**Background**

A robotics laboratory builds social humanoids that talk with visitors. Their arms end in fixed hands, so the robots cannot point, count or wave convincingly. The laboratory needs a five-finger mechatronic right hand for gestures, of human proportions. It is not a gripper. Visitors will touch its fingers, shake them and bump into them.

**Goals**

- Show a spread hand, a pointing index, a V sign, a fist and a pinch with the palm cupped. Fingers bend and spread one by one, and the thumb swings across the palm.
- Close the four fingers from straight to a fist within 1 s.
- Hold a 20 g token at any fingertip, in any attitude of the hand.
- Give way to a light touch, and let the controller notice it.
- Survive a 10 N push on any fingertip or the thumb tip, from any side and in any pose, and work on without being homed again.
- Let laboratory staff replace a damaged finger with hand tools.

**Constraints**

- Ten hands a year. This is premium laboratory equipment: function comes before cost.
- At most 215 mm from wrist face to longest fingertip; palm, held flat, at most 105 mm broad and 40 mm deep, without the thumb.
- Mass 250 g.
- Supply 6 V, 15 W in all. The arm offers this and a serial link through one four-way JST EH plug, and has no room for motors or electronics of the hand.
- The arm's flange has four M3 screws on a 22 × 14 mm pattern, round a 10 mm spigot, with a 3 mm dowel 9.5 mm from the centre.
- Dry indoor use, in rooms with daylight.

The designer's answer:

**What gestures and pushes demand**

1. **22 joints, 17 motors.** Each finger needs spread, knuckle, middle and end joint (16). The thumb needs four and the cupping palm two. End joints may follow middle joints, and both palm hinges can share a motor: 22 − 4 − 1 = 17.

2. **Two load levels.** The token weighs 0.2 N. On the pad of a straight finger it acts 83 mm from the knuckle: 16 mN m, and about 23 with the finger's own weight. A 10 N push there gives 830 mN m at the knuckle and 10 × 41 = 410 at the middle joint. Motors are sized for the first level, stops and clutches for the second.

**Where 17 motors fit**

3. **Ten motors in the palm, seven in the links.** Driving the middle joints from the palm would add four motors there and lead their motion through two knuckle axes. A 6 × 21 mm gearmotor fits inside the 42 mm first phalanx instead.

4. **Two rods per knuckle.** A flexion motor across the knuckle, 8 × 18 mm with a 4 mm shaft, takes 22 mm. The knuckles stand 23.5 mm apart, so only 1.5 mm would be left for the spread. So two motors stand square to the palm and pull on the phalanx by 6 mm cranks and ball-jointed rods. Together they flex it, against each other they spread it. Side by side, two cranks would need 2 × 14.5 mm, so they stand one behind the other, with rods of 25 and 39 mm.

5. **A coupler for the end joint.** A motor in the 26 mm middle phalanx would need 5 + 21 = 26 mm, so its tail would reach the middle joint's pin. A 1.52 mm aluminium link from first phalanx to tip replaces it. Its lever is 2.3 mm, so 10 N on the pad, 15 mm out, loads it with 65 N.

6. **Circuit boards as structure.** Separate bearing plates would add depth and mass. Three 1.6 mm boards carry the knuckles on tongues and the knuckle cranks' journals in drilled holes. Panel, board, cranks and upright motors stack to 31.2 mm, inside a 34 mm palm.

7. **A palm in three sections.** Two piano hinges let the ring and little sections cup by 15° each. One lengthwise motor moves both, by crank arms of 4.6 and 14 mm.

8. **Thumb.** A second lengthwise motor turns the base by a 10-tooth pinion and a sector with seven teeth of an 18-tooth gear. Three link motors do the rest.

**Torque, joint by joint (mN m, needed against rated)**

- Knuckle: 23 against 60 when straight (45/6 = 7.5 N per rod, two rods, 4.0 mm lever). This falls to an estimated 35 at 90°.
- Spread: 23 against a rating of 50, with the hand on its side. The rods could give 7.5 × 2 × 8.2 = 123, but they also flex the finger.
- Middle joint: about 13, with the coupler's share, against 42 (25 × 2 × 0.85).
- Thumb abduction: 31 against 42. Its outer joints need less, with the same drive.
- Opposition: 35 against 60, from 45 × 1.8 less losses.
- Cupping: about 38 against an estimated 80.

The link pinion pushes with 25/1.8 = 14 N, but only 0.8 mm from the motor's face. That is 11 N mm, against 40 for the bearings' rating of 8 N at 5 mm. Whether they also bear the higher radial force is to be tested.

**Yielding without breaking**

9. **A spring in every drive.** A preloaded coil sits between gearhead and joint. In the links it gives from 5.5 N/mm × 0.6 mm × 6.2 mm = 20 mN m, so a light touch moves the finger.

10. **A slip clutch in every drive.** As the tip follows the middle joint, the coupler adds about 150 mN m to the 410. Unprotected, that would put 280 on a gearhead rated at 25. Greased faces under a disc spring slip at 70 mN m in the links (0.15 × 86 N × 5.45 mm) and at 80 in the palm. A push of 70/(41 + 15) = 1.3 N on the pad of a straight finger slips the middle joint.

11. **Stops between links.** A slipping joint must end on structure. Heels stop knuckle and middle joint 2° past straight. A keel under each knuckle block meets the carrier at 15° of spread: (830 − 220 taken by the rods)/8.45 mm = 72 N, about 25 MPa at its root.

12. **Sensors on the joint side.** Encoders on the motors would lose their place after a slip. Infrared sensors read shaded strips beyond the springs, so nothing needs homing. The covers are dark inside, and the emitters are switched so that daylight can be subtracted.

**Materials and making at ten hands a year**

Moulds would not pay at this volume, so the shaped pieces are printed and only their working faces are machined.

- *Panels, phalanges, thumb links:* resin, for smooth skins and thin walls. The five tips are printed hollow, and drain into the slots at their joints. Pin bores are drilled. In the links with motors, seat and thrust pad are milled in one set-up, because they set the gear mesh.
- *Carriers, covers, clamp, knuckle blocks, cranks, thumb pinion:* sintered PA12. Carrier bores are drilled and reamed in one jig.
- *Link gears:* hobbed and hardened stainless pinions; crown wheels and their tails milled from 450 HB wear steel.
- *Clutches:* cones and collars turned from 42CrMo4; hubs milled from 7075 and hard anodised.
- *Couplers:* laser-cut 6061, with both eyes drilled in one jig to fix the length.
- *Small pieces:* turned brass bushes, PET strips, bent stainless hinge wires.
- *Bought:* gearmotors, ball joints, rods, disc springs, washers, pins, screws, sockets, silicone sleeves.

**Leads across moving joints**

Finger leads stand in a slack loop behind each knuckle. The thumb's six hang in a 50 mm loop between two sleeves that are at most 46 mm apart. The main board drives eleven motors, the ring and little boards three each, with flexible leads across the hinges.

**Assembly and service**

1. Join the panels with the hinge wires and turn the hooks into their pockets.
2. Build every clutch on the bench, pressing its collar on until a gauge shows the slip torque.
3. Build palm drives and fingers as units. Put them into the carriers from the palm side, except the two lengthwise drives, which go in from the back under their clamp. Close the boards over the pins.
4. Lay the three sections into the panels, screw them from the palm side and fit the cupping rods.
5. Build the thumb from tip to base, pin it to the palm and set its lead loops.
6. Plug in the leads, close the covers, calibrate the sensors and weigh the hand.

For repair, the ball links snap off their studs. With a finger straight, holes line up behind the coupler's anchor pin for a 0.8 mm punch. If the clutch has slipped, the finger must first be slipped back by hand.

**Check against the brief**

- Poses: ranges met for fist (90° knuckle, 100° middle joint), spread and V sign (15° to each side) and pointing (the index stays straight). The thumb's swing is met too: its base turns 18 + 80 = 98°, from beside the palm to in front of it. Contact in the pinch is to be tested. Spread narrows to about 3° at a fully bent knuckle, and a finger that spreads alone toward its neighbour touches it before 15°.
- Fist in 1 s: 102°/120° per second = 0.85 s; to be tested.
- 20 g token: to be tested. The torques suffice, but 31 mN m moves the thumb's abduction spring by about 3° (9° × 11/35), where a threshold of 3°, as at the other joints, could take the token for a touch. The controller's threshold there is 5°, above spring travel and gear play together (2.8° + 1.5°); a touch must then be firmer. The 0.7° left over is to be checked with the token on the thumb.
- Touch: to be tested. Play is the weak spot: about 2° at the knuckle, 1.5° in the link gears and 2.5° at the tip. At each sensed joint but the thumb's abduction, which has its own threshold, it has to stay below the controller's 3°, or that threshold must rise.
- 10 N push: missed for the thumb at the forward end of its opposition. Its neck dents on the window's corner, and at about 5 N the sector leaves its pinion. Elsewhere to be tested. The thumb's base needs a second stop lug, and the main carrier a face that catches it before the neck reaches the window; their room beside board and panel, and their strength, have to be worked out. Slipping clutches load gearheads to 1.5 times their rating in the links (75/2 against 25) and 1.9 times in the palm (85 against 45). This stays open: the motors' maker has to confirm these peaks, and 37.5/1.8 = 21 N on the link pinion, or stronger gearheads are needed.
- Length: met, 101.4 + 42 + 26 + 23 = 192 mm of 215. Breadth: met, about 94 mm of 105. Depth: met, 34 mm of 40 with the palm flat. Human proportions: met, as a man's hand averages about 193 × 90 mm.
- Mass: missed. Fingers 79, thumb 32, palm sections 144 and drive parts 16 make an estimated 271 g. Solid fingertips and a solid thumb tip would add 7 g. Their hollows leave at least 1.2 mm of wall: 10 N on a 2 mm spot of a flat plate so thin and 14 mm across gives about 12 MPa, against some 40 for the resin. Can the arm carry the 21 g that remain above 250 g?
- Power: to be tested. If all 17 motors stall cold, each behind its 22 Ω resistor, they draw 17 × 6/(24 + 22) + 0.25 = 2.47 A, or 14.8 W. Resistors of 18 Ω would miss the limit: 17 × 6/(24 + 18) + 0.25 = 2.7 A, or 16 W. The larger ones cost 9% of the stall torque. The steady draw is estimated at 0.12 A each, or 13.7 W in all. The controller lets motors stop before they reverse, which can draw 0.2 A each. As only 0.2 W is left, the draw is to be measured.
- Arm flange and plug: met, with four M3 inserts on 22 × 14 mm round a 10 mm bore, a 3 mm dowel hole 9.5 mm from its centre, and a four-way EH socket. The arm's screws may enter only 4.4 mm, as the thumb's stop passes behind one of them.
- Daylight: to be tested. The hand has no seals, which dry rooms allow.
- Finger repair with hand tools: to be tested.
- Cost: not costed.

The model below doesn't have the thumb's second stop yet. I will not release it until that is in, the gearheads' overload is resolved and the mass is settled with the buyer.

design.py (build123d, millimetres) builds the pieces and their assembly, and ends with product, the parts list, where each made piece names the folder of its shop programs. Its other words: bodies: what moves as one, the first standing still; joins: how the copies of a body hold; joints: a tree, each at 0 in the pose drawn; stops: copies that meet at the end of a range; loops: pins that close a linkage; couples: gears, screws, belts and cables; springs: their two ends; cables: drawn only; order: each copy with the way it comes from, and how far; show: about six seconds of the product at work; stands: false if it is held, hung or bolted down; mounted: what a wall, door or bench holds; part_of: the larger machine; yearly: how many are made in a year; spec: the ratings, loads, sizes and flows of such a product; drives: what moves each axis; tools: tool points with their payload. Part 1 of 3:

FILE: design.py
"""Self-contained gesture hand for a social humanoid: 22 joints, 17 series-elastic drives, three structural circuit boards."""

import functools
import math
from bisect import bisect
from itertools import accumulate

from build123d import *


# ---- Pivots: steel pins, held by a knurl at one end and running in the other piece
PIN, ANCHOR_PIN, HORN_PIN, RUN = 1.5, 1.2, 1.0, 0.03  # bores, drilled in a jig after printing; RUN: how much thinner the pins are
UNDER = 0.01  # bores and thrust pads are printed with stock and then machined; they are drawn with only this much of it
KNURL_RISE = 0.08  # a knurl's ridges are drawn as a plain band
PINS = {"Spread pin": (PIN, 6, 3.2), "Knuckle pin": (PIN, 12, 2), "End pin": (PIN, 14, 1.8), "Opposition pin": (PIN, 22, 3.6), "Journal pin": (PIN, 5, 3), "Dowel pin": (PIN, 5, 3),
        "Joint pin": (PIN, 16, 2), "Anchor pin": (ANCHOR_PIN, 7, 1.5), "Horn pin": (HORN_PIN, 8, 2)}  # diameter, length, length of the knurl
PIN_HOLE = 4.0  # depth of the holes of journal and dowel pins
KNOCK_OUT = 1.2  # holes in line with the anchor pin of a straight finger, for a 0.8 mm punch, which passes beside the clutch's spring
PLAY = 0.2  # between faces that pass each other
LEAD_IN = 0.3

# ---- Palm stack, as depths behind the palm face
PANEL_T, BOARD_T = 3.0, 1.6
BOARD_BACK = PANEL_T + BOARD_T
ROD_Y = 7.5  # plane of the knuckle rods
KNUCKLE_Y = 11.0
MOTOR_Y = 13.2  # faces of the knuckle motors
# A board's pin holes are drilled, within 0.05 in size and place. One dowel sets it, and the far one stands in a slot, as the nylon grows more; cranks and knuckle blocks lean to their holes
BOARD_BORE, DOWEL_SLOT = 1.55, (2.5, 1.7)

# ---- Fingers: all four are built from the same pieces. Each link runs along z, with its back toward +y
FIRST_L, MIDDLE_L, TIP_L = 42.0, 26.0, 23.0
RAYS = {"index": (32.9, 96.4, 3.0), "middle": (9.3, 101.4, 0.0), "ring": (-14.2, 96.7, -3.5), "little": (-37.7, 86.9, -8.0)}  # knuckle x, z and fan angle
POSE = {"index": (1.0, 5.0, 22.0), "middle": (-0.5, 7.0, 41.0), "ring": (-1.5, 15.0, 51.0), "little": (1.0, 19.0, 76.0)}  # spread, flexion, middle joint
SPREAD, FLEXION, CURL, END_CURL = 15, 90, 100, 83
BACK_STOP = 2  # knuckle and middle joint meet their heels so far past straight
# Skins: z, half width, palm side, back, fullness of (back, palm side)
FIRST_SKIN = [(-6, 7.4, -5.6, 6.6, (2.8, 3.4)), (3, 7.9, -6.3, 7.8, (2.6, 3.4)), (12, 8.2, -6.8, 8.2, (2.5, 3.4)), (25, 8.2, -7.0, 8.0, (2.5, 3.4)), (31, 8.0, -6.9, 7.8, (2.5, 3.4)),
              (34, 7.9, -6.2, 7.7, (2.4, 3.6)), (37.6, 7.8, -3.7, 7.6, (2.4, 4.0)), (41.8, 7.7, -2.0, 7.4, (2.4, 4.0))]
MIDDLE_SKIN = [(0.3, 6.9, -2.0, 5.8, (2.6, 4.0)), (4.2, 7.2, -3.3, 6.8, (2.3, 4.0)), (7, 7.3, -5.5, 7.2, (2.2, 3.8)), (10, 7.3, -6.3, 7.3, (2.2, 3.5)), (18, 7.0, -6.1, 7.1, (2.2, 3.5)),
               (21.6, 6.9, -4.8, 6.7, (2.2, 3.8)), (MIDDLE_L, 6.8, -2.0, 6.1, (2.3, 4.0))]
TIP_SKIN = [(0.3, 6.7, -2.0, 6.4, (2.3, 3.0)), (4, 7.1, -4.4, 6.4, (2.4, 2.8)), (7, 7.5, -6.6, 6.2, (2.6, 2.5)), (11, 7.7, -7.2, 6.0, (2.8, 2.3)), (15, 7.6, -6.7, 5.7, (2.8, 2.3)),
            (18, 7.0, -5.5, 5.4, (2.8, 2.2)), (20.5, 5.6, -3.7, 4.8, (2.7, 2.2)), (22.2, 3.5, -1.7, 3.6, (2.4, 2.1)), (22.9, 1.3, 0.1, 2.1, (2.0, 2.0)), (TIP_L, 0.5, 0.6, 1.4, (2.0, 2.0))]
SKIN_MID = 1.0  # the widest line lies just behind the pivots
HOOD_T, END_HOOD, EAR_EDGE = 1.0, 3.0, 0.6  # wall of the hoods, depth of those at the end joint, and radius on the ears' rims
HOOD_FLOOR, HEEL_W, HEEL_Y = 2.0, 4.2, (4.2, 5.7)  # the middle phalanx's heel lands on the floor under the first one's hood
NAIL = (11.0, 9.5, 20.8, 0.45)  # width, root, free edge, height
CUTICLE = (0.6, 0.3)  # width and depth of the crease round a nail's root
TIP_WALL = 1.6  # round the hollows of the fingertips and the thumb tip
HOOD_NOTCH = 0.9  # in the rim of the middle phalanx's hood, over the coupler

# ---- Knuckle: a cross block on the board's tongue, between the cheeks of the first phalanx
BLOCK_W, BLOCK_BACK, BLOCK_TOP, BLOCK_FOOT = 7.2, 4.4, 4.3, 6.5
BLOCK_FRONT = KNUCKLE_Y - BOARD_BACK - PLAY
CHEEK_OUT, CHEEK_R, WINDOW_TOP = 6.3, 5.4, 6.8
BLOCK_HEEL, WIRE_NOTCH = (4.0, 7.0, 2.8), 2.4  # the block's heel stops the phalanx on both sides of the wires: y from, y to, z of its underside
KEEL_W, KEEL_HALF, KEEL_L = 3.0, 1.9, 9.6  # under the block: it ends the spread between two jaws of the carrier, before a cheek can prise a link off its ball
JAW_X, JAW_Y, JAW_TOP, JAW_FOOT, KEEL_FLOOR = 6.6, (10.0, 16.0), 7.3, 13.0, 10.0  # the jaws: half width, depths, and distances below the knuckle
TONGUE_W, TONGUE_TOP = 3.5, 2.0
STUD_X, STUD_R, STUD_ANGLE = 8.2, 4.7, 32  # the rods take hold in front of the flexion axis and above it
BALL_D, NECK_D, NECK_L, BALL_RISE, COLLAR_D, COLLAR_T, SHANK_D, SHANK_L, SHANK_LEAD = 3.0, 1.6, 0.5, 1.9, 2.6, 0.25, 2.0, 2.4, 0.2  # ball stud
STUD_HOLE, STUD_BOSS = 2.05, 4.4  # the studs are bedded in epoxy
EYE_D, EYE_T, LINK_D, LINK_L = 4.8, 1.8, 2.6, 11.5  # moulded ball link, for a 3 mm ball and an M1.6 rod
SOCKET_D, SNAP_LIP, ROD_D, ROD_PITCH, ROD_SHORT_BY = 3.02, 2.7, 1.6, 0.35, 6.5  # its seat, and the steel rod, which ends so far from each ball
CRANK_R, CRANK_X = 6.0, 1.2
ROD_LENGTHS = {1: 25.0, -1: 39.0}  # from ball to ball: thumb side, far side
CRANK_DROP = 0.3  # a crank stands level when its rod's top is so far below the knuckle

# ---- Driven joint of fingers and thumb: fork with motor and sensor, tongue with crown wheel and spring
EAR_IN, EAR_OUT, EAR_R = 5.9, 7.9, 4.3
LUG_IN, LUG_R = 3.9, 4.2
LUG_OUT = EAR_IN - PLAY
THROAT_R = 4.6  # room round the pin in both links
GEAR_M, PINION_Z, WHEEL_Z, PINION_L, PRESSURE, SHIFT, BACKLASH = 0.4, 9, 18, 2.0, 20, 0.4, 1.5  # spur pinion and crown wheel, with the backlash in degrees of the wheel
CUTTER_FLANK = 30  # the steepest flank that the crown's pointed cutter can trace
WHEEL_BACK, CROWN_IN, CROWN_OUT, CROWN_H = 3.8, 3.8, 4.6, 2.25  # from the motor's axis; radii; height over the back
WHEEL_HUB_H, WHEEL_FILLET = 3.4, 1.0
PAD_D, BUSH_D, BUSH_CHAMFER = 5.0, 3.0, 0.15  # the pad on the left ear is milled in one set-up with the motor's seat; a bush on it backs the wheel's tail, and so sets the mesh; greased
BOW_BORE, BOW_D, BOW_T = 1.6, 3.8, 0.4  # the bowed washer that holds a tongue against the pad, as it is squeezed; its bow is left off
THRUST, THRUST_RING = 0.1, 5.4  # a side push that beats the washer moves the tongue this far, which is less than its room beside the wheel
TAIL_T, TAIL_HALF, TAIL_L, TAIL_SPRING, TAIL_SWING = 0.8, 3.1, 8.3, 6.2, 9
SMALL_D, SMALL_L, SMALL_FLATS, SMALL_SHAFT, SMALL_SHAFT_L, SMALL_FACE = 6.0, 21.0, 5.0, 1.5, 2.4, 5.0  # 6 mm gearmotor, and its face's distance from the pin
SMALL_SEAT, SMALL_SEAT_L, SMALL_SCREW_AT, SEAT_WALL = 6.03, 12.0, 6.0, 0.8  # its reamed seat, and its set screw's distance behind the face
SHAFT_FLAT, SHAFT_FIT = 0.3, 0.05
SENSOR_W, SENSOR_L, SENSOR_T, SENSOR_AT = 3.2, 6.0, 0.8, (-4.9, 0.9, -5.5)  # joint sensor board; its sensor stands 0.5 under the middle of the strip, and sees a spot narrower than it
WIRE_WAY, WIRE_GROOVE = 1.8, (-2.7, 2.4)  # beside the motor
# Every strip darkens evenly along its length and has one tone across its width, so that side play does not read as a turn; the printed shading is left off
FILM_T, STRIP_W, STRIP_ARC = 0.2, 1.6, 120  # shaded strip on the rim of a lug

# ---- End joint and its coupler
DIP_IN, DIP_OUT, DIP_R = 5.0, 7.0, 4.1
COUPLER_X, COUPLER_T, COUPLER_EYE = 1.3, 1.52, 2.8  # cut from 0.06 inch sheet
COUPLER_BACK, COUPLER_FRONT = [(1.7, 3.0)], [(-0.25, 1.3), (-0.25, 4.5), (-2.9, 20.5)]  # corners of its two edges: y, and z from the anchor pin
ANCHOR_R, ANCHOR_ANGLE, HORN_R, HORN_ANGLE = 2.7, 47, 3.0, 61  # coupler pins
ANCHOR_BOSS, SLOT_L = 3.2, 9.0

# ---- Series springs: outside diameter, wire, active coils, free length, fitted length. Each starts to give at about 20 mN m and meets its stop just above the drive's peak
SPRING_D, SPRING_WIRE, SPRING_COILS, SPRING_FREE, SPRING_L = 2.0, 0.35, 6, 5.0, 4.4  # in the seven crown wheels
COIL_D, COIL_WIRE, COIL_COILS, COIL_FREE, COIL_L = 2.5, 0.45, 5, 5.5, 4.9  # in the ten palm drives
WINDOW_W, MILL_R = 2.8, 0.4  # a milled window is wider than the spring by its two corners

# ---- Palm drive: 8 mm gearmotor, hub on its clutch cone, wave washer, and the driven disc with the spring in it. Heights are from the motor's face
LARGE_D, LARGE_L, LARGE_FLATS, GEARHEAD_L, LARGE_SHAFT, LARGE_SHAFT_L = 8.0, 18.0, 6.0, 8.0, 2.0, 4.0
HUB_R, HUB_T, HUB_BOSS, BLADE_T, BLADE_ARC, BLADE_PLAY, BLADE_LEAD = 5.0, 1.0, 3.0, 0.8, 30, 0.3, 0.2
WASHER_BORE, WASHER_D, WASHER_T = 3.1, 4.4, 0.4  # as it is squeezed; its waves are left off
DISC_T, DISC_R, LOBE_R, LOBE_ARC, DISC_SPRING, DISC_SWING = 2.2, 5.7, 6.3, 80, 3.6, 15
HUB_TOP, DISC_TOP = PLAY + HUB_T, 1.6
DISC_END, COIL_Z, HUB_BORE_END = DISC_TOP + DISC_T, 2.7, 4.8
HUB_LAND = 2.9  # a disc bears on the clutch cone's boss only from here up, so that it can lean to its journal
BLADE_R = math.hypot(DISC_SPRING, COIL_L / 2)  # the blades bear on the middle of the spring's ends
BLADE_START = math.degrees(math.asin((COIL_L + BLADE_T) / 2 / BLADE_R))
BOSS_D, NOSE_D, DRUM_R, DRUM_END, DRUM_ARC, STRIP_BORE = 4.6, 3.6, 4.6, 6.8, 144, 4.8  # a crank's strip passes 1 mm over its sensor
BAND_W, CUP_BAND_R, CUP_BAND_ARC, THUMB_BAND_ARC = 3.0, 6.6, 80, 230  # shaded strips on the rims of the two lengthwise drives, which stay over their sensors wherever a slip ends
CUP_BAND_TURN = 6  # the palm can be squeezed further past its range than it can be flattened, so its strip lies so far off the spring
BAND_START, BAND_END = DISC_TOP + 1.5 * PLAY, DISC_TOP + BAND_W + 3 * PLAY
SLEEVE_D, SLEEVE_END, SEAT_D, SEAT_RELIEF, SEAT_PLAY, SADDLE_START = 10.8, 27.5, 8.03, 1.6, 0.2, 3.2  # SEAT_D is reamed; SEAT_PLAY is that of the printed seats
SET_SCREW, SET_SCREW_PITCH, SET_SCREW_L, SET_SCREW_Y, SET_SCREW_BOSS = 2.0, 0.4, 4.0, 22.8, 4.8  # forms its own thread, and bears on a flat of each knuckle and link motor
SET_SCREW_PILOT, SET_SCREW_OUT = 0.85 * SET_SCREW, LARGE_FLATS / 2 + SET_SCREW_L
SET_SCREW_SIDES = {"index": 1, "middle": -1, "ring": -1, "little": -1}

# ---- Slip clutches, one between each gearhead and its series spring. A disc spring clamps the greased faces, and its collar is pressed on until they slip at the set torque
WHEEL_SLIP, CONE_SLIP = 70, 80  # mN m, within 5: in the seven crown wheels, and in the ten palm drives
WHEEL_SPRING, CONE_SPRING = (4.75, 2.4, 0.25, 0.38, 0.29), (6.0, 3.2, 0.3, 0.45, 0.36)  # diameter, bore, thickness, free height and fitted height
WHEEL_COLLAR_D, WHEEL_COLLAR_BORE, WHEEL_COLLAR_L, CONE_COLLAR_D, CONE_COLLAR_BORE = 3.2, 2.35, 1.6, 4.4, 3.03
COLLAR_PRESS, COLLAR_LEAD, SPRING_LAND = 0.03, 0.2, 0.1  # interference in the collars' reamed bores, length of their seats' lead-ins, and width of a disc spring's bearing edges
WHEEL_HUB, CONE_SEAT = WHEEL_COLLAR_BORE + COLLAR_PRESS, CONE_COLLAR_BORE + COLLAR_PRESS
CROWN_SEAT, CROWN_WEB, SEAT_EASE, TAIL_STEP = 0.6, 1.15, 0.1, 5.6  # heights of the crown wheel's back and of its web's top; the tail is eased under the web, and is thicker outside this radius
CONE_BORE, CONE_MOUTH, CONE_D, CONE_T, CONE_FILLET = 4.8, 6.4, 6.0, 0.75, 0.2  # the hub's bore and its 90 degree countersink, and the head that lies in it
WHEEL_COLLAR_Z, CONE_COLLAR_Z, WASHER_Z = CROWN_WEB + WHEEL_SPRING[-1], HUB_TOP + CONE_SPRING[-1], HUB_LAND - WASHER_T
CONE_COLLAR_L = WASHER_Z - CONE_COLLAR_Z
CLUTCH_ROOM = 0.3  # round a palm drive's clutch, in its printed disc
CURL_SLIP, ABDUCTION_SLIP, THUMB_KNUCKLE_SLIP, THUMB_END_SLIP = (-BACK_STOP, 102), (33, 109), (-17, 79), (-17, 91)  # a joint that slips goes so far before its links meet
OPPOSITION_SLIP = 99  # the thumb's neck meets the window at 90, and its sector can turn the pinion no further than this

# ---- Thumb. Its links run along z like a finger's, with x toward the palm side of the hand
THUMB_AT, THUMB_LEAN = (30.9, 4.5, 12.6), -10  # opposition axis
BARREL_L, THUMB_PIVOT = 14.8, (9.9, -3.3)
META_L, PROXIMAL_L = 42.0, 29.0
THUMB_POSE = (42.0, 30.0, -8.0)  # abduction from the opposition axis, knuckle, end joint
OPPOSITION, ABDUCTION, THUMB_KNUCKLE, THUMB_END = (-18, 80), (39, 108), (-15, 78), (-15, 90)  # the links' mitres meet just beyond these
META_SKIN = [(1.6, 7.5, -3.0, 8.3, (3.2, 3.0)), (5, 7.9, -5.6, 8.6, (3.0, 3.0)), (11.5, 8.4, -12.0, 8.7, (2.8, 2.7)), (17, 8.6, -13.7, 8.7, (2.7, 2.6)), (27, 8.7, -13.8, 8.3, (2.7, 2.6)),
             (34, 8.6, -13.2, 7.5, (2.7, 2.7)), (38, 8.4, -11.0, 6.9, (2.8, 3.0)), (42, 8.1, -6.0, 6.4, (3.0, 3.5))]
PROXIMAL_SKIN = [(1.0, 7.6, -2.5, 7.5, (2.8, 3.4)), (4.5, 7.9, -5.0, 7.7, (2.7, 3.2)), (9.5, 8.1, -9.0, 7.8, (2.6, 2.8)), (16, 8.2, -9.7, 7.9, (2.6, 2.6)), (22, 8.1, -9.4, 7.9, (2.6, 2.7)),
                 (26, 8.0, -7.8, 7.8, (2.7, 3.0)), (29, 7.8, -5.0, 7.7, (2.8, 3.4))]
THUMB_TIP_SKIN = [(0.8, 7.4, -2.2, 7.6, (2.7, 3.0)), (4.5, 7.8, -4.2, 7.6, (2.7, 2.8)), (9.5, 8.2, -8.0, 7.6, (2.7, 2.4)), (15, 8.4, -8.4, 7.5, (2.8, 2.3)), (22, 8.0, -6.8, 7.3, (2.8, 2.2)),
                  (26, 6.6, -4.6, 6.7, (2.7, 2.2)), (28.8, 4.0, -2.2, 4.2, (2.4, 2.1)), (29.9, 1.4, -0.2, 1.8, (2.0, 2.0)), (30, 0.5, 0.4, 1.2, (2.0, 2.0))]
THUMB_NAIL = (12.0, 12.0, 27.2, 0.5)
KNUCKLE_MITRES, END_MITRES, BACK_MITRE, MITRE_R = (28, 51), (35, 56), 17, 3.0
TEARDROP = [(-3.0, -3.2), (-5.8, -5.5), (-8.8, -7.2), (-10.3, -7.1), (-10.0, -5.2), (-7.6, -1.0)]  # the opening beside the knuckle's boss: y, and z from the pin
END_NOTCH = (2.8, -4.9, -3.7)  # beside the end joint's boss: diameter, y, and z from the pin
BOSS_OUT, BOSS_R, BOSS_DIMPLE = 9.0, 4.5, (3.4, 0.2)  # the round bosses at the thumb's pivots, and the dimple round each pin
TIP_SLIT = (1.0, 3.7, 3.6)  # behind the end joint's boss: width, y, and z from the pin
NECK = [(0, -7.3), (7.0, -7.3), (9.9, -6.3), (9.9, -3.3), (7.9, 0.5), (7.9, 3.0), (3.0, 5.6), (0, 5.6)]  # of the base block: x and z from the opposition axis. It walls in the wheel's tail, and so fills the nick beside the heel
NECK_FRONT = 5.0
ROOT_HEEL_Y, ROOT_HEEL_TOP, ROOT_HEEL_TIP = (-5.5, -0.5), 2.2, 6.5  # the base block's heel: its depths, and how far from the pin its face starts and ends
PINION_ROOM = 2.6  # the thick lugs of the base block and the tip stand so far from their motor's axis
DOG_R, DOG_ARC, DOG_TOP = 8.3, 45, -5.6  # behind the barrel and under the pinion: it stops a thumb that is pushed back, on an anvil of the main carrier
DOG_FLANK, ANVIL_BACK = [(DOG_R, 142), (4.8, 176)], -9.5  # where the two meet, as radius and angle: it slopes like a tooth's, to spare the dog's root
BRACE_TOP = 21.0  # a brace ties the thumb's upper lug to the motor's saddle
ROOT_LEAN, KNUCKLE_LEAN, END_MOTOR_X = -15, 6, 1.7  # the motors lean and shift to pass each other
TAIL_RISE = 20  # of the abduction wheel's tail in the base block
SPUR_M, SECTOR_Z, SPUR_Z, SECTOR_TEETH, SECTOR_FACE, MESH_ANGLE = 0.8, 18, 10, 7, (-4.9, 3.9), 140  # opposition gears
SPUR_PRESSURE, SPUR_BACKLASH = 25, 0.25
THUMB_MOTOR_Z, THUMB_NOSE = 13.6, 19.8  # along the opposition axis, and from the motor's face
# The thumb's leads cross its joints in free loops, outside the gears. A silicone sleeve grips them at both ends of each loop: its inner end, and the way out
BUNDLE_SLEEVE, LEAD_SLEEVE = (3.5, 2.1, 4.0), (2.8, 1.4, 4.0)  # diameter, bore and length, as fitted: for six leads, and for two
ROOT_EXIT, KNUCKLE_EXIT, PHALANX_EXIT = ((-4.9, -7.4, 13.6), (-0.55, -0.55, -0.6)), ((-6.1, 1.6, 27.5), (-0.75, 0, 0.65)), ((-5.8, 2.4, 14.4), (-0.75, 0, -0.65))
PALM_EXIT, EXIT_LUG, EXIT_SLOT = ((31.5, 25.0, 35.0), (0.3, 0, -1)), 6.4, 1.0  # in a lug of the main carrier, which is slotted for the leads
CHAMBER_X, CHAMBER = (-6.3, -2.6), [(-3.6, 9.5), (-8.6, 13.5), (-8.6, 33.5), (4.0, 33.5), (4.0, 9.5)]  # for the leads in the metacarpal
LEAD_WAY_Y = (1.5, 3.4)  # in the phalanx: up to the sensor, and back along the motor's flat, away from the knuckle's gears
LEAD_WAY = [(-5.8, 10.1), (-0.2, 10.1), (-0.2, 3), (1.6, 3), (1.6, 16.2), (-3.4, 16.2), (-3.4, 20.5), (-5.8, 20.5)]

# ---- Palm. Outlines are (x, z)
PALM_CORNERS = {"left": (-36.6, 4.4, 9.5), "wrist": (-14.0, 0.0, 60.0), "right": (37.2, 0.0, 2.6)}  # x, z, radius
LEFT_SLOPE, RIGHT_SLOPE, WALL = 8.1, 3.3, 1.6
# Swell of the walls at each depth: y, left, right
TRAY_ROWS = [(0, 0, 0, 0), (7, 1.0, 1.3, 0), (14, 1.1, 2.3, 0), (20, 0.5, 2.5, 0)]
COVER_ROWS = [(20, 0.5, 2.5, 0), (24.5, -0.3, 1.9, 0), (29, -1.7, 0.2, 0), (32, -3.4, -2.2, -0.9), (34, -6.0, -5.2, -3.0)]
LIP_T, LIP_H = 1.2, 3.0  # inside the covers' seams
SPLIT, DEPTH = TRAY_ROWS[-1][0], COVER_ROWS[-1][0]
FRONT_EDGE = [(-55, 78.4), (-48, 78.4), (-42.4, 78.6), (-35.7, 79.3), (-30.7, 81.5), (-25.7, 85.3), (-20, 88.1), (-14, 89), (-7.9, 90), (-2.5, 92.6), (4.5, 93.5), (13, 93.6), (19.7, 92.4), (24.8, 90.2),
              (29.9, 89), (36.7, 88.5), (48, 88.3)]
LEFT_RIM = 84.0  # the outer wall rises to this height at the cover
BACK_EDGE = [(-55, LEFT_RIM - 1), (-49, LEFT_RIM + 0.4), (-45, 89), (-39, 91.4), (-27, 92.4), (-22, 95.4), (-15, 97.6), (-7, 98.4), (-3, 102), (3, 104.8), (12, 104.4), (21, 101.6), (27, 100.2), (34, 99.4),
             (40, 95.2), (44, 89.6), (48, 86)]
KNUCKLE_HOOD = [(24, 0), (28, 1.0), (31, 3.3), (33, 7), (34.4, 13)]  # depth, and how far the covers' top falls there
THUMB_SCOOP = [(40.1, 49.2), (38.7, 42.1), (36.1, 35.1), (33.2, 28.4), (32.7, 25), (33.1, 22.4)]
WINDOW_LEFT, WINDOW_STEP = -12.0, -6.1  # from the opposition axis
HINGES = {"ring": (0.2, 22.5, -1.9), "little": (-17.5, 13.0, -5.7)}  # x and z of the lowest knuckle's foot, lean
HINGE_PITCH, HINGE_KNUCKLES, HINGE_WIRE, SEAM, CUPPING = 10.9, 7, 1.2, 0.25, 15
WIRE_TIP, HOOK_Z, HOOK_R, HOOK_L, HOOK_TURN = 2.0, 68.4, 1.8, 4.5, 12  # the wire's hook lies in a pocket of the panel and rises to the board, which shuts it in
TOP_SCREW = 11.9  # below each knuckle
TOP_DOWEL, MAIN_DOWEL, DOWEL_BOSS = 15.6, (2.8, 8.2), 4.2  # two dowels set each board on its carrier
WRIST_SCREWS = {"little": [(-20.1, 5.0)], "ring": [(-14.9, 5.0)], "main": [(2.8, 4.4), (34.9, 2.7)]}
SCREW_D, SCREW_L, SCREW_HEAD, SCREW_HEAD_H, SCREW_PILOT, SCREW_CLEAR, SCREW_SUNK = 1.6, 8.0, 2.8, 1.2, 1.3, 1.9, 1.7
SECTIONS = {"main": ("index", "middle"), "ring": ("ring",), "little": ("little",)}
COVER_POST, COVER_SEAT = 16.0, 30.6  # below each knuckle, and the depth of the posts' tops
COVER_SCREWS = {"little": [(-28.0, 11.0)], "ring": [(-9.5, 10.0)], "main": [(30.0, 17.0)]}
BEAM_BACK, SPINE_Y, FOOT_W, CORNER_BOSS = 18.4, (10.5, 14.5), 5.6, 3.4  # carriers
WRIST_AT, WRIST_PATTERN, WRIST_T, INSERT_D, INSERT_L = (18.5, 20.0), (22, 14), 4.6, 4.0, 4.0  # wrist face with four M3 heat-set inserts
WRIST_PILOT, WRIST_DOWEL, WRIST_DOWEL_X = 10.0, 3.0, -9.5  # reamed H7 for the arm's spigot and its ISO 2338 dowel
WEB, WEB_T, WEB_BACK = [(30, 3), (28.4, 22), (24.6, 34), (23.2, 56)], 3.0, 27.0  # carries the hand from the wrist face to the knuckle motors

# ---- Cupping drive: one crank with a rod to each moving section
CUP_MOTOR, CUP_ARMS, CUP_START = (7.5, 13.0, 33.0), {"ring": 4.6, "little": 14.0}, 25
CUP_STUDS = {"ring": (ROD_LENGTHS[1], 16.4), "little": (ROD_LENGTHS[-1], 24.0)}  # length of the rod, and depth of its far ball
CUP_LEVEL = CUP_MOTOR[2] - BAND_END - BALL_RISE
CUP_NOSE = 11.2  # from the motor's face
DISC_ROOM_BACK = 1.0  # the room for a lengthwise drive's hub and disc ends so far behind its motor's face
CLAMP_AT, CLAMP_Y, CLAMP_W, CLAMP_POST = (13.25, 35.4), (17.2, 20.6), 4.6, 3.3  # one screw draws a clamp down on the cupping and opposition motors: x and z, underside and top
CLAMP_PADS, CLAMP_DIP, CLAMP_GAP = (5.8, 7.4), 0.8, 0.4  # how far behind their faces it bears, how deep it cradles them, and its room over the post

# ---- Sockets: x, z, number of pins and turn on each board
PLUGS = {"main": {"index": (20.2, 66.6, 10, 90), "middle": (20.9, 80.7, 10, 90), "thumb": (28.6, 42.0, 12, 90), "palm": (34.2, 46.6, 4, 270), "link": (9.4, 14.0, 8, 0)},
         "ring": {"ring": (-4.6, 42.0, 10, 270), "link": (-3.6, 15.0, 8, 270), "next": (-14.4, 18.0, 8, 90)},
         "little": {"little": (-35.0, 31.5, 10, 270), "link": (-22.4, 17.0, 8, 270)}}
SH_PITCH, SH_DEEP, SH_OFFSET, SH_HIGH, SH_MATED = 1.0, 2.9, 0.45, 4.25, 6.3  # JST SH, top entry; its body lies SH_OFFSET off the middle of its lands
ARM_SOCKET, EH_SIZE, EH_PLUG, EH_PINS = (12.25, 0.4), (12.5, 8.2, 4.2), (11.3, 5.0, 3.2), 6.7  # JST EH, 4 ways, side entry, in the wrist edge: x and z of its mouth, body, room for the plug, mouth to pins


# ======== Modelling aids

def sin(degrees):
    return math.sin(math.radians(degrees))


def cos(degrees):
    return math.cos(math.radians(degrees))


def polar(r, degrees):
    return r * cos(degrees), r * sin(degrees)


def point(frame, x=0.0, y=0.0, z=0.0):
    return (frame * Pos(x, y, z)).position


def way(frame, x=0.0, y=0.0, z=0.0):
    return point(frame, x, y, z) - frame.position


def solve(error, low, high):
    """The angle between low and high at which a linkage closes."""
    rising = error(high) > error(low)
    for _ in range(40):
        half = (low + high) / 2
        low, high = (low, half) if (error(half) > 0) == rising else (half, high)
    return half


def side(x):
    """Sketch plane with coordinates (y, z); extrudes toward +x."""
    return Plane.YZ.offset(x)


def front(y):
    """Sketch plane with coordinates (x, z); extrudes toward the palm side."""
    return Plane.XZ.offset(-y)


def slab(x0, x1, y0, y1, z0, z1, mode=Mode.ADD):
    with Locations(((x0 + x1) / 2, (y0 + y1) / 2, (z0 + z1) / 2)):
        Box(abs(x1 - x0), abs(y1 - y0), abs(z1 - z0), mode=mode)


def round_x(d, x0, x1, y=0.0, z=0.0, mode=Mode.ADD):
    with Locations(((x0 + x1) / 2, y, z)):
        Cylinder(d / 2, abs(x1 - x0), rotation=(0, 90, 0), mode=mode)


def round_y(d, y0, y1, x=0.0, z=0.0, mode=Mode.ADD):
    with Locations((x, (y0 + y1) / 2, z)):
        Cylinder(d / 2, abs(y1 - y0), rotation=(90, 0, 0), mode=mode)


def round_z(d, z0, z1, x=0.0, y=0.0, mode=Mode.ADD):
    with Locations((x, y, (z0 + z1) / 2)):
        Cylinder(d / 2, abs(z1 - z0), mode=mode)


def bore(d, mouth, along, depth, lead=LEAD_IN):
    """A hole for a drill or reamer of size d, with a lead-in chamfer at its mouth."""
    r = (d - UNDER) / 2
    with Locations(Plane(mouth, z_dir=along).location):
        Cylinder(r, depth, align=UPWARD, mode=CUT)
        Cone(r + lead, r, lead, align=UPWARD, mode=CUT)


def flatted(d, z0, z1, mode=Mode.ADD, more=0.0, corner=0.0):
    """A motor shaft along z with its flat toward +x, or the bore for it."""
    with BuildSketch(Plane.XY.offset(z0)) as shaft:
        Circle((d + more) / 2)
        with Locations((d + more / 2 - SHAFT_FLAT, 0)):
            Rectangle(d, 2 * d, mode=CUT)
        if corner:
            fillet(shaft.vertices().group_by(Axis.X)[-1], corner)
    extrude(shaft.sketch, z1 - z0, mode=mode)


def two_flats(d, across, z0, z1):
    """A motor's case along z with its flats toward +y and -y, or the room for it."""
    with BuildPart(mode=Mode.PRIVATE) as case:
        round_z(d, z0, z1)
        slab(-d, d, -across / 2, across / 2, z0, z1, KEEP)
    return case.part


def tube(d, inside, length):
    with BuildPart() as ring:
        round_z(d, 0, length)
        round_z(inside, 0, length, mode=CUT)
    return ring.part


CUT, KEEP, UPWARD = Mode.SUBTRACT, Mode.INTERSECT, (Align.CENTER, Align.CENTER, Align.MIN)
FAR = 150
ALONG_X, AGAINST_X, ALONG_Y, AGAINST_Y = Rot(0, 90, 0), Rot(0, -90, 0), Rot(-90, 0, 0), Rot(90, 0, 0)  # turn a piece's z that way


def section(z, half, y0, y1, n_back, n_palm, mid):
    """A link's outline at height z: two superellipse halves that meet on its widest line."""
    edges = []
    for high, power in ((y1 - mid, n_back), (y0 - mid, n_palm)):
        turns = [k * math.pi / 200 for k in range(201)]
        fine = [Vector(half * math.copysign(abs(math.cos(t)) ** (2 / power), math.cos(t)), mid + high * (math.sin(t) ** (2 / power) if 0 < k < 200 else 0), z) for k, t in enumerate(turns)]
        run = [0, *accumulate((b - a).length for a, b in zip(fine, fine[1:]))]
        spots = [(bisect(run, s := run[-1] * k / 10) - 1, s) for k in range(1, 10)]
        points = [fine[0], *(fine[i] + (fine[i + 1] - fine[i]) * ((s - run[i]) / (run[i + 1] - run[i])) for i, s in spots), fine[-1]]
        ways = [Vector(0, sign * high, 0).normalized() * (run[-1] / 10) for sign in (1, -1)]
        edges.append(Edge.make_spline(points, ways, parameters=list(range(11)), scale=False))
    return Wire(edges)


def even(rows, count):
    """Rows at even steps, on curves that pass through the given ones and never overshoot them."""
    steps = [math.hypot(b[0] - a[0], max(abs(v - u) for u, v in zip(a[1:4], b[1:4]))) for a, b in zip(rows, rows[1:])]
    rates = [[(v - u) / h for u, v in zip(a, b)] for a, b, h in zip(rows, rows[1:], steps)]
    slopes = [rates[0], *([2 * p * q / (p + q) if p * q > 0 else 0 for p, q in zip(a, b)] for a, b in zip(rates, rates[1:])), rates[-1]]
    for i in range(count):
        s, k = i * sum(steps) / (count - 1), 0
        while k < len(steps) - 1 and s > steps[k]:
            s, k = s - steps[k], k + 1
        t, h = s / steps[k], steps[k]
        yield [(1 + 2 * t) * (1 - t) ** 2 * a + t * (1 - t) ** 2 * h * p + t * t * (3 - 2 * t) * b + t * t * (t - 1) * h * q for a, b, p, q in zip(rows[k], rows[k + 1], slopes[k], slopes[k + 1])]


def skin(rows, mid=SKIN_MID, inset=0.0, lift=0.0, count=20):
    """The smooth outer body of a link; inset gives the room inside its wall, lift moves it toward the back."""
    flat = [(z, half - inset, y0 + inset + lift, y1 - inset + lift, *n, mid + lift) for z, half, y0, y1, n in rows]
    return Solid.make_loft([section(*row) for row in even(flat, count)])


def tooth(module, teeth, pressure, backlash=0.0, deeper=0.3, shift=0.0):
    """An involute tooth on +x, running on into the gear's body by deeper."""
    pitch = module * teeth / 2
    base = pitch * cos(pressure)
    roll = lambda r: math.tan(a := math.acos(min(base / r, 1))) - a
    half = lambda r: (module * (math.pi + 4 * shift * sin(pressure) / cos(pressure)) - backlash) / (4 * pitch) + roll(pitch) - roll(r)
    datum = pitch + shift * module
    upper = [polar(r, math.degrees(half(r))) for r in (datum - 1.25 * module - deeper, max(base, datum - module), datum, datum + 0.9 * module)]
    lower = [(x, -y) for x, y in upper]
    with BuildSketch(mode=Mode.PRIVATE) as outline:
        with BuildLine():
            Polyline(upper[1], upper[0], lower[0], lower[1])
            ThreePointArc(*lower[1:])
            Line(lower[3], upper[3])
            ThreePointArc(*upper[1:])
        make_face()
    return outline.sketch.face()


# ======== Driven joint: the pin lies along x, the motor toward -z, the wheel's tail toward +z

def add_ears(r, half_width, z, edge):
    """The round end of a fork, before its throat is cut."""
    with BuildPart(mode=Mode.PRIVATE) as ears:
        round_x(2 * r, -half_width, half_width, z=z)
        fillet(ears.edges().filter_by(GeomType.CIRCLE), edge)
    add(ears.part)


def cut_fork(motor_x=0.0, lean=0.0):
    """Throat, thrust pad, motor seat and sensor pocket of a fork. The motor slides in from the throat to a shoulder at its tail; it is keyed by its flats, and held by a set screw."""
    round_x(2 * THROAT_R, -EAR_IN, EAR_IN, mode=CUT)
    slab(-EAR_IN, EAR_IN, -THROAT_R, THROAT_R, 0, 2 * THROAT_R, CUT)
    cut_wheel_room(motor_x)
    tail, reamed_to, screw_z = -SMALL_FACE - SMALL_L, -SMALL_FACE - SMALL_SEAT_L, -SMALL_FACE - SMALL_SCREW_AT
    with Locations(Pos(motor_x, 0, 0) * Rot(lean, 0, 0)):
        round_z(SMALL_D + SEAT_PLAY, THROAT_R, -SMALL_FACE, mode=CUT)
        bore(SMALL_SEAT, (0, 0, -SMALL_FACE), (0, 0, -1), SMALL_SEAT_L, (SMALL_D + SEAT_PLAY - SMALL_SEAT + UNDER) / 2)
        add(two_flats(SMALL_D + SEAT_PLAY, SMALL_FLATS + SEAT_PLAY, reamed_to, tail), mode=CUT)
        round_z(SMALL_D - 1.8, tail, tail - 2.5, mode=CUT)  # room for its leads
        round_y(SET_SCREW_PILOT - UNDER, 0, SMALL_FLATS / 2 + SET_SCREW_L, z=screw_z, mode=CUT)
        round_y(SET_SCREW + PLAY, SMALL_FLATS / 2 + SET_SCREW_L, 15, z=screw_z, mode=CUT)
    x, y, z = SENSOR_AT
    for left, top in ((x - SENSOR_W / 2 - 0.1, z + 0.8), (-EAR_IN, -2)):  # the board's edge lies in a groove under the ear
        slab(left, motor_x - 1, y - SENSOR_L / 2 - 0.1, y + SENSOR_L / 2 + 0.1, z - SENSOR_T, top, CUT)
    slab(x - 1, motor_x - 2, y - 0.7, y + 2.4, z - SENSOR_T - 2.5, z, CUT)  # room for the sensor's wires
    round_x(PAD_D, -EAR_IN, UNDER - LUG_OUT)


def cut_wheel_room(motor_x):
    back = motor_x - WHEEL_BACK
    round_x(2 * (CROWN_OUT + PLAY), back - PLAY, back + CROWN_H + 0.3, mode=CUT)


def cut_pin_bores(half_width, z=0.0):
    """For the pin of a driven joint, which comes in from the left."""
    bore(PIN, (-half_width, 0, z), (1, 0, 0), 2 * half_width)


def cut_tongue(motor_x=0.0, right_lug=LUG_IN):
    """Room for the gears between a tongue's lugs, slot for the wheel's tail, spring channel, the washer's recess, and the bores that run on bush and pin."""
    back = motor_x - WHEEL_BACK
    round_x(2 * THROAT_R, back - PLAY, right_lug, mode=CUT)
    cut_wheel_room(motor_x)
    stop = lambda z: (TAIL_HALF + z * sin(TAIL_SWING)) / cos(TAIL_SWING)  # the tail's side lands flat on the slot's wall before the spring closes
    knee, end = CROWN_OUT + WHEEL_FILLET, TAIL_L + 0.7
    with BuildSketch(side(back - PLAY), mode=Mode.PRIVATE) as slot:
        wall = [(stop(knee), 0), (stop(knee), knee), (stop(end), end)]
        Polygon(*wall, *[(-y, z) for y, z in wall[::-1]], align=None)
    add(Solid.extrude(slot.sketch.face(), (TAIL_T + 2 * PLAY, 0, 0)), mode=CUT)
    middle = back + TAIL_T / 2
    slab(middle - SPRING_D / 2 - 0.1, middle + SPRING_D / 2 + 0.1, -SPRING_L / 2, SPRING_L / 2, -2 * LUG_R, TAIL_SPRING + SPRING_D / 2 + 0.3, CUT)
    round_x(THRUST_RING, LUG_OUT, EAR_IN - THRUST)
    round_x(BOW_D + 1.5 * PLAY, EAR_IN - BOW_T, EAR_IN, mode=CUT)
    bore(BUSH_D, (-LUG_OUT, 0, 0), (1, 0, 0), LUG_OUT, PLAY)
    round_x(PIN - UNDER, 0, EAR_IN, mode=CUT)


def bush_length(motor_x):
    return LUG_OUT + motor_x - WHEEL_BACK


def thrust_bush(motor_x):
    """Lies loose on the pin, between the fork's pad and the back of the wheel's tail. It takes the thrust of the teeth, and the tongue's left lug runs on it."""
    length = bush_length(motor_x)
    with BuildPart() as bush:
        round_z(BUSH_D - RUN, 0, length)
        chamfer(bush.edges().group_by(Axis.Z)[-1], BUSH_CHAMFER)
        round_z(PIN, 0, length, mode=CUT)
    return bush.part


def make_joint_bush():
    return thrust_bush(0)


def make_thumb_bush():
    return thrust_bush(END_MOTOR_X)


def make_link_pinion():
    """Lies along z, as far from the origin as it stands from the joint's pin."""
    with BuildPart() as pinion:
        with BuildSketch(Plane.XY.offset(SMALL_FACE - PLAY - PINION_L)):
            Circle(GEAR_M * (PINION_Z / 2 + SHIFT - 1.25))
            with PolarLocations(0, PINION_Z, 180):
                add(tooth(GEAR_M, PINION_Z, PRESSURE, shift=SHIFT))
        extrude(amount=PINION_L)
        flatted(SMALL_SHAFT, 0, SMALL_FACE, CUT, SHAFT_FIT)
    return pinion.part


PINION_BASE = GEAR_M * PINION_Z / 2 * cos(PRESSURE)
WORKING_R = PINION_BASE / cos(CUTTER_FLANK) * WHEEL_Z / PINION_Z  # the crown's flanks bear from this radius outward, and are eased inside it
WHEEL_KNOCK_OUT = polar(ANCHOR_R, 180 - ANCHOR_ANGLE)
GAP_RADII = (CROWN_IN - 0.2, WORKING_R, CROWN_OUT - 0.3, CROWN_OUT + 0.1)


def tooth_gap(r):
    """The crown's tooth gap at radius r is that of the rack which the pinion generates there: the height of its apex, and its half width at the crest."""
    rolling, pressure = max(r, WORKING_R) * PINION_Z / WHEEL_Z, math.radians(PRESSURE)
    flank = math.acos(PINION_BASE / rolling)
    involute = lambda angle: math.tan(angle) - angle
    half = rolling * ((math.pi / 2 + 2 * SHIFT * math.tan(pressure)) / PINION_Z + involute(pressure) - involute(flank)) + r * math.radians(BACKLASH) / 2
    apex = WHEEL_BACK - rolling - half / math.tan(flank) - 0.1 * max(WORKING_R - r, 0)
    return apex, (CROWN_H - apex) * math.tan(flank)

def make_wheel_tail():
    """Runs free on the joint pin, and carries the crown wheel on its hub and on a friction land under the teeth. Its tail, toward -x, carries the series spring in a window."""
    with BuildPart() as tail:
        with BuildSketch() as web:
            Circle(CROWN_OUT)
            with Locations((-TAIL_L / 2, 0)):
                Rectangle(TAIL_L, 2 * TAIL_HALF)
            fillet(web.vertices().filter_by_position(Axis.X, -CROWN_OUT, -1), WHEEL_FILLET)
            with Locations((-TAIL_SPRING, 0)):
                RectangleRounded(WINDOW_W, SPRING_L, MILL_R, mode=CUT)
        extrude(amount=TAIL_T)
        round_z(2 * TAIL_STEP, CROWN_SEAT, TAIL_T, mode=CUT)
        round_z(2 * CROWN_IN, CROWN_SEAT - SEAT_EASE, CROWN_SEAT, mode=CUT)
        round_z(WHEEL_HUB, 0, WHEEL_HUB_H)
        chamfer(tail.edges().group_by(Axis.Z)[-1], COLLAR_LEAD)
        with Locations((0, 0), WHEEL_KNOCK_OUT):
            round_z(PIN, 0, WHEEL_HUB_H, mode=CUT)
    return tail.part


def make_crown_wheel():
    """A face gear, drawn at its height over the tail's back. It drives the tail by friction alone, and slips on it under an overload."""
    with BuildPart() as wheel:
        round_z(2 * CROWN_OUT, CROWN_SEAT, CROWN_H)
        round_z(2 * CROWN_IN, CROWN_WEB, CROWN_H, mode=CUT)
        with BuildPart(mode=Mode.PRIVATE) as gap:
            for r in GAP_RADII:
                apex, half = tooth_gap(r)
                with BuildSketch(side(r)):
                    Polygon((0, apex), (half, CROWN_H), (-half, CROWN_H), align=None)
            loft(ruled=True)
        with PolarLocations(0, WHEEL_Z):
            add(gap.part, mode=CUT)
        round_z(WHEEL_HUB + RUN, 0, CROWN_H, mode=CUT)
        round_z(PIN, 0, CROWN_H, *WHEEL_KNOCK_OUT, CUT)
    return wheel.part


def make_wheel_collar():
    return tube(WHEEL_COLLAR_D, WHEEL_COLLAR_BORE, WHEEL_COLLAR_L)


def make_series_spring():
    return tube(SPRING_D, SPRING_D - 2 * SPRING_WIRE, SPRING_L)


def make_sensor_board():
    with BuildPart() as board:
        with BuildSketch():
            Rectangle(SENSOR_W, SENSOR_L)
        extrude(amount=SENSOR_T)
    return board.part


def film(radius, width, arc):
    """A shaded strip, bent round z and centred on -x."""
    with BuildPart() as strip:
        with BuildSketch():
            add(sector(radius, radius + FILM_T, 180, arc))
        extrude(amount=width)
    return strip.part


def make_joint_strip():
    return film(LUG_R, STRIP_W, STRIP_ARC)


# ======== Fingers

ANCHOR = polar(ANCHOR_R, 90 - ANCHOR_ANGLE)  # behind the middle joint, on the first phalanx
HORN = polar(HORN_R, 90 + HORN_ANGLE)  # in front of the end joint, on the tip
COUPLER_L = math.dist(ANCHOR, (HORN[0], HORN[1] + MIDDLE_L))
STUD = polar(STUD_R, 180 - STUD_ANGLE)


def make_knuckle_block():
    y0, y1, underside = BLOCK_HEEL
    stop = lambda y: (y, (WINDOW_TOP - y * sin(BACK_STOP)) / cos(BACK_STOP))
    body = [(-BLOCK_FRONT + 1.6, BLOCK_TOP), (-BLOCK_FRONT, 2.2), (-BLOCK_FRONT, -BLOCK_FOOT), (0, -BLOCK_FOOT), (BLOCK_BACK, -2.5)]
    heel = [(BLOCK_BACK, underside), (y1, underside), stop(y1), stop(y0), (2, BLOCK_TOP)]
    with BuildPart() as block:
        with BuildSketch(side(0)) as outline:
            Polygon(*body, *heel, align=None)
            for corners, r in ((body, 1.2), (heel, 0.6)):
                fillet([outline.vertices().sort_by_distance(corner)[0] for corner in corners], r)
        extrude(amount=BLOCK_W / 2, both=True)
        chamfer(block.faces().filter_by(Axis.X).edges(), 0.5)
        slab(-KEEL_W / 2, KEEL_W / 2, -KEEL_HALF, KEEL_HALF, -KEEL_L, 0)
        bore(PIN, (BLOCK_W / 2, 0, 0), (-1, 0, 0), BLOCK_W)
        bore(PIN, (0, -BLOCK_FRONT, 0), (0, 1, 0), 4.2)  # the front pin runs in the board's tongue
        bore(PIN, (0, BLOCK_BACK, 0), (0, -1, 0), 3.0)  # the rear pin stands in the carrier
    return block.part


def make_first_phalanx():
    joint = Pos(0, 0, FIRST_L)
    with BuildPart() as hood_room:
        add(skin([(30, *FIRST_SKIN[-2][1:]), FIRST_SKIN[-2], (FIRST_L + 1, *FIRST_SKIN[-1][1:])], inset=HOOD_T, count=4))
        with Locations(joint):
            slab(-EAR_IN, EAR_IN, 0, FAR, -HOOD_FLOOR, 2, KEEP)
    with BuildPart() as first:
        add(skin(FIRST_SKIN))
        # Root: two round cheeks, relieved on the outside for the rods
        with BuildSketch(side(0)):
            Polygon((-12, -9), (12, -9), (12, 9), (CHEEK_R * cos(30), -CHEEK_R * sin(30)), (0, 0), (-CHEEK_R * cos(30), -CHEEK_R * sin(30)), (-12, 9), align=None)
            Circle(CHEEK_R, mode=CUT)
        extrude(amount=12, both=True, mode=CUT)
        for s in (1, -1):
            with BuildSketch(front(12)):
                Polygon((s * (CHEEK_OUT - 0.8), -7), (s * CHEEK_OUT, -2), (s * CHEEK_OUT, WINDOW_TOP - 1.3), (s * 9, WINDOW_TOP + 3), (s * 9, -7), align=None)
            extrude(amount=24, mode=CUT)
            with BuildSketch(front(-1.6)):
                Polygon((s * CHEEK_OUT, 1), (s * (CHEEK_OUT - 3.7), -6.5), (s * 9, -6.5), (s * 9, 1), align=None)
            extrude(amount=8, mode=CUT)
            round_x(STUD_BOSS, s * BLOCK_W / 2, s * CHEEK_OUT, *STUD)
            bore(STUD_HOLE, (s * CHEEK_OUT, *STUD), (-s, 0, 0), 3, SHANK_LEAD)
        for width, top, r, y in ((BLOCK_W + 2 * PLAY, WINDOW_TOP, 0.8, 12), (TONGUE_W + 1.1, WINDOW_TOP + 1.6, 1, 0), (WIRE_NOTCH, WINDOW_TOP + 1.6, 0.6, 12)):  # for the block, the tongue and the wires
            with BuildSketch(front(y)):
                with Locations((0, top - 10)):
                    RectangleRounded(width, 20, r)
            extrude(amount=y + 12, mode=CUT)
        bore(PIN, (CHEEK_OUT, 0, 0), (-1, 0, 0), 2 * CHEEK_OUT)
        # Fork of the middle joint
        with Locations(joint):
            slab(-12, 12, -12, 0, -EAR_R, 2, CUT)
            add_ears(EAR_R, EAR_OUT, 0, EAR_EDGE)
        add(hood_room.part, mode=CUT)
        with Locations(joint):
            cut_fork()
            round_y(2 * THROAT_R, -12, -2, z=-2.4, mode=CUT)
            round_z(WIRE_WAY, SENSOR_AT[2] - 1, WINDOW_TOP - FIRST_L - 1, *WIRE_GROOVE, CUT)
        add(two_flats(SMALL_D + SEAT_PLAY, SMALL_FLATS + SEAT_PLAY, WINDOW_TOP, FIRST_L - SMALL_FACE - SMALL_L - 1.2), mode=CUT)  # way for the leads
        with BuildSketch(side(COUPLER_X + COUPLER_T / 2 + PLAY).shift_origin((COUPLER_X + COUPLER_T / 2 + PLAY, 0, FIRST_L))):  # web that anchors the coupler
            Polygon(ANCHOR, (1.3, 0.4), (1.3, -SMALL_FACE), (6.4, -SMALL_FACE), (6.4, -0.6), (4.3, -0.2), (ANCHOR[0] + 1.5, ANCHOR[1] + 0.5), align=None)
            with Locations(ANCHOR):
                Circle(ANCHOR_BOSS / 2)
        extrude(amount=LUG_IN - COUPLER_X - COUPLER_T / 2 - 2 * PLAY)
        round_z(SMALL_D + SEAT_PLAY, FIRST_L - SMALL_FACE, FIRST_L + THROAT_R, mode=CUT)  # the motor passes the web
        cut_pin_bores(EAR_OUT, FIRST_L)
        bore(ANCHOR_PIN, (EAR_OUT, ANCHOR[0], FIRST_L + ANCHOR[1]), (-1, 0, 0), EAR_OUT, 0.1)
        round_x(KNOCK_OUT, -EAR_OUT, 0, ANCHOR[0], FIRST_L + ANCHOR[1], CUT)
    return first.part


def end_hood_room(row, z0, z1):
    """The hollow under a hood of the end joint, whose outline is that of the skin's row."""
    with BuildPart(mode=Mode.PRIVATE) as room:
        add(skin([(z0, *row[1:]), (z1, *row[1:])], inset=HOOD_T - PLAY, count=2))
        slab(-DIP_IN + 2 * PLAY, DIP_IN - 2 * PLAY, 2, FAR, z0, z1, KEEP)
    return room.part


def make_middle_phalanx():
    with BuildPart() as middle:
        add(skin(MIDDLE_SKIN))
        slab(-12, 12, -12, 0, -1, LUG_R, CUT)
        slab(-12, 12, -12, 0, MIDDLE_L - DIP_R, MIDDLE_L + 1, CUT)
        round_x(2 * LUG_R, -LUG_OUT, LUG_OUT)
        slab(-LUG_OUT, LUG_OUT, -3, 0, 0, LUG_R + 0.5)
        with Locations(Rot(BACK_STOP, 0, 0)):
            slab(-HEEL_W / 2, HEEL_W / 2, *HEEL_Y, -HOOD_FLOOR, 1)
        for s in (1, -1):
            round_x(2 * (EAR_R + PLAY), s * LUG_OUT, s * 12, mode=CUT)
        cut_tongue()
        with BuildSketch(side(LUG_IN - 1)):  # the coupler's pin passes through this slot
            with BuildLine():
                sweep_of_pin = CenterArc((0, 0), ANCHOR_R, 90 - ANCHOR_ANGLE + 8, -CURL - 11)
            SlotArc(sweep_of_pin, ANCHOR_PIN + PLAY)
        extrude(amount=4, mode=CUT)
        round_x(KNOCK_OUT, -LUG_OUT, -WHEEL_BACK, *ANCHOR, CUT)
        # Fork of the end joint
        add_ears(DIP_R, DIP_OUT, MIDDLE_L, EAR_EDGE)
        add(end_hood_room(MIDDLE_SKIN[-1], MIDDLE_L - END_HOOD, MIDDLE_L + 1), mode=CUT)
        round_x(2 * (DIP_R + PLAY), -DIP_IN, DIP_IN, z=MIDDLE_L, mode=CUT)
        bore(PIN, (DIP_OUT, 0, MIDDLE_L), (-1, 0, 0), 2 * DIP_OUT)
        # Way for the coupler, open to the palm side at its far end
        x0, x1 = COUPLER_X - COUPLER_T / 2 - PLAY, COUPLER_X + COUPLER_T / 2 + PLAY
        slab(x0, x1, -4.5, 4.3, 0, MIDDLE_L, CUT)
        for y0, y1, length in ((-12, 0, SLOT_L), (0, 12, HOOD_NOTCH)):
            with BuildSketch(front(y1)):
                with Locations((COUPLER_X, MIDDLE_L)):
                    RectangleRounded(x1 - x0, 2 * length, 0.8)
            extrude(amount=y1 - y0, mode=CUT)
    return middle.part


def add_nail(rows, nail, mid):
    """A raised plate on the back, with a crease round its root."""
    width, root, edge, height = nail
    crease_w, crease_depth = CUTICLE
    with BuildPart(mode=CUT):
        with BuildSketch(front(12)):
            with Locations((0, root + width / 2)):
                Circle(width / 2 + crease_w)
                Circle(width / 2 - crease_w, mode=CUT)
            with Locations((0, root)):
                Rectangle(2 * width, 0.6 * width, mode=KEEP)
        extrude(amount=12 - mid - 1.5)
        add(skin(rows, mid, lift=-crease_depth, count=14), mode=CUT)
    with BuildPart() as plate:
        with BuildSketch(front(12)) as outline:
            with Locations((0, (root + edge + width / 2) / 2)):
                Rectangle(width, edge - root - width / 2)
            fillet(outline.vertices().group_by(Axis.Y)[-1], width * 0.3)
            with Locations((0, root + width / 2)):
                Circle(width / 2)
        extrude(amount=12 - mid - 1.5)
        add(skin([(z + height * 2, *rest) for z, *rest in rows], mid, lift=height, count=14), mode=KEEP)
    add(plate.part)


def make_fingertip():
    with BuildPart() as tip:
        add(skin(TIP_SKIN, count=24))
        add_nail(TIP_SKIN, NAIL, SKIN_MID)
        slab(-12, 12, -12, 0, -1, DIP_R - 0.6, CUT)
        add(end_hood_room(TIP_SKIN[0], -1, END_HOOD), mode=CUT)
        round_x(2 * DIP_R, -DIP_IN + PLAY, DIP_IN - PLAY)
        for s in (1, -1):
            round_x(2 * (DIP_R + PLAY), s * (DIP_IN - PLAY), s * 12, mode=CUT)
        with BuildSketch(side(COUPLER_X)):  # the coupler's eye swings in this slot
            Polygon((-9, 4.8), (-0.3, 4.0), (-0.3, 1.2), (1.2, -1.2), (1.2, -6), (-9, -6), align=None)
        extrude(amount=COUPLER_T / 2 + PLAY, both=True, mode=CUT)
        bore(PIN, (DIP_IN - PLAY, 0, 0), (-1, 0, 0), 2 * DIP_IN)
        bore(HORN_PIN, (DIP_IN - PLAY, *HORN), (-1, 0, 0), 2 * DIP_IN, 0.1)
        add(skin(TIP_SKIN[2:6], inset=TIP_WALL, count=10), mode=CUT)
        slab(COUPLER_X - 0.9, COUPLER_X + 0.9, -3.6, -0.6, 3.5, 8, CUT)  # the hollow drains into the coupler's slot
    return tip.part


def make_coupler():
    """A flat link whose metal lies on both sides of its line of force. It is waisted where it passes the middle joint's pin, and its belly fills the slot on the palm side."""
    r = COUPLER_EYE / 2
    with BuildPart() as coupler:
        with BuildSketch(side(0)) as outline:
            Polygon((0, 0), (r - 0.1, 0), *COUPLER_BACK, (r - 0.4, COUPLER_L), (0.1 - r, COUPLER_L), *COUPLER_FRONT[::-1], align=None)
            with Locations((0, 0), (0, COUPLER_L)):
                Circle(r)
            for corner in (*COUPLER_BACK, *COUPLER_FRONT[1:]):
                fillet(outline.vertices().sort_by_distance(corner)[0], 4)
            fillet(outline.vertices().sort_by_distance(COUPLER_FRONT[0])[0], 0.8)
        extrude(amount=COUPLER_T / 2, both=True)
        for d, z in ((ANCHOR_PIN, 0), (HORN_PIN, COUPLER_L)):
            round_x(d, -COUPLER_T, COUPLER_T, z=z, mode=CUT)
    return coupler.part


# ======== Palm drives: the motor's face lies at z = 0 and its shaft points to +z

def blades(width, swing=0.0):
    """The outline of the hub's two blades, which start at the ends of the spring; or of their slots."""
    with BuildSketch(mode=Mode.PRIVATE) as outline:
        for s in (1, -1):
            with BuildLine(mode=Mode.PRIVATE):
                middle_line = CenterArc((0, 0), BLADE_R, s * (180 - BLADE_START + swing), -s * (BLADE_ARC + 2 * swing))
            SlotArc(middle_line, width)
    return outline.sketch


def make_clutch_cone():
    """Bonded on the motor's flatted shaft. The hub is clamped on its conical head, the collar is pressed on its seat, and the disc runs on its boss."""
    mouth, top, boss = CONE_MOUTH / 2, PLAY + CONE_T, (HUB_BOSS - RUN) / 2
    with BuildPart() as cone:
        with BuildSketch(Plane.XZ) as profile:
            Polygon((0, PLAY), (CONE_D / 2, PLAY), (CONE_D / 2, PLAY + mouth - CONE_D / 2), (mouth - CONE_T, top), (CONE_SEAT / 2, top), (CONE_SEAT / 2, WASHER_Z),
                    (boss, WASHER_Z + COLLAR_LEAD), (boss, LARGE_SHAFT_L), (0, LARGE_SHAFT_L), align=None)
            fillet(profile.vertices().sort_by_distance((CONE_SEAT / 2, top))[0], CONE_FILLET)
        revolve(axis=Axis.Z)
        chamfer(cone.edges().group_by(Axis.Z)[-1], BLADE_LEAD)
        flatted(LARGE_SHAFT, 0, LARGE_SHAFT_L, CUT, SHAFT_FIT)
    return cone.part


def make_cone_collar():
    return tube(CONE_COLLAR_D, CONE_COLLAR_BORE, CONE_COLLAR_L)


def make_spring_hub():
    """The cone drives it by friction alone, and it slips on the cone under an overload. Its blades take the spring between them."""
    with BuildPart() as hub:
        extrude(Plane.XY.offset(PLAY) * blades(BLADE_T), LARGE_SHAFT_L - PLAY, dir=(0, 0, 1))
        chamfer(hub.edges().group_by(Axis.Z)[-1], BLADE_LEAD)
        round_z(2 * HUB_R, PLAY, HUB_TOP)
        with Locations(Plane((0, 0, PLAY), z_dir=(0, 0, -1))):
            CounterSinkHole(CONE_BORE / 2, CONE_MOUTH / 2, 2 * HUB_T, 90)
    return hub.part


def make_crank_spring():
    return tube(COIL_D, COIL_D - 2 * COIL_WIRE, COIL_L)
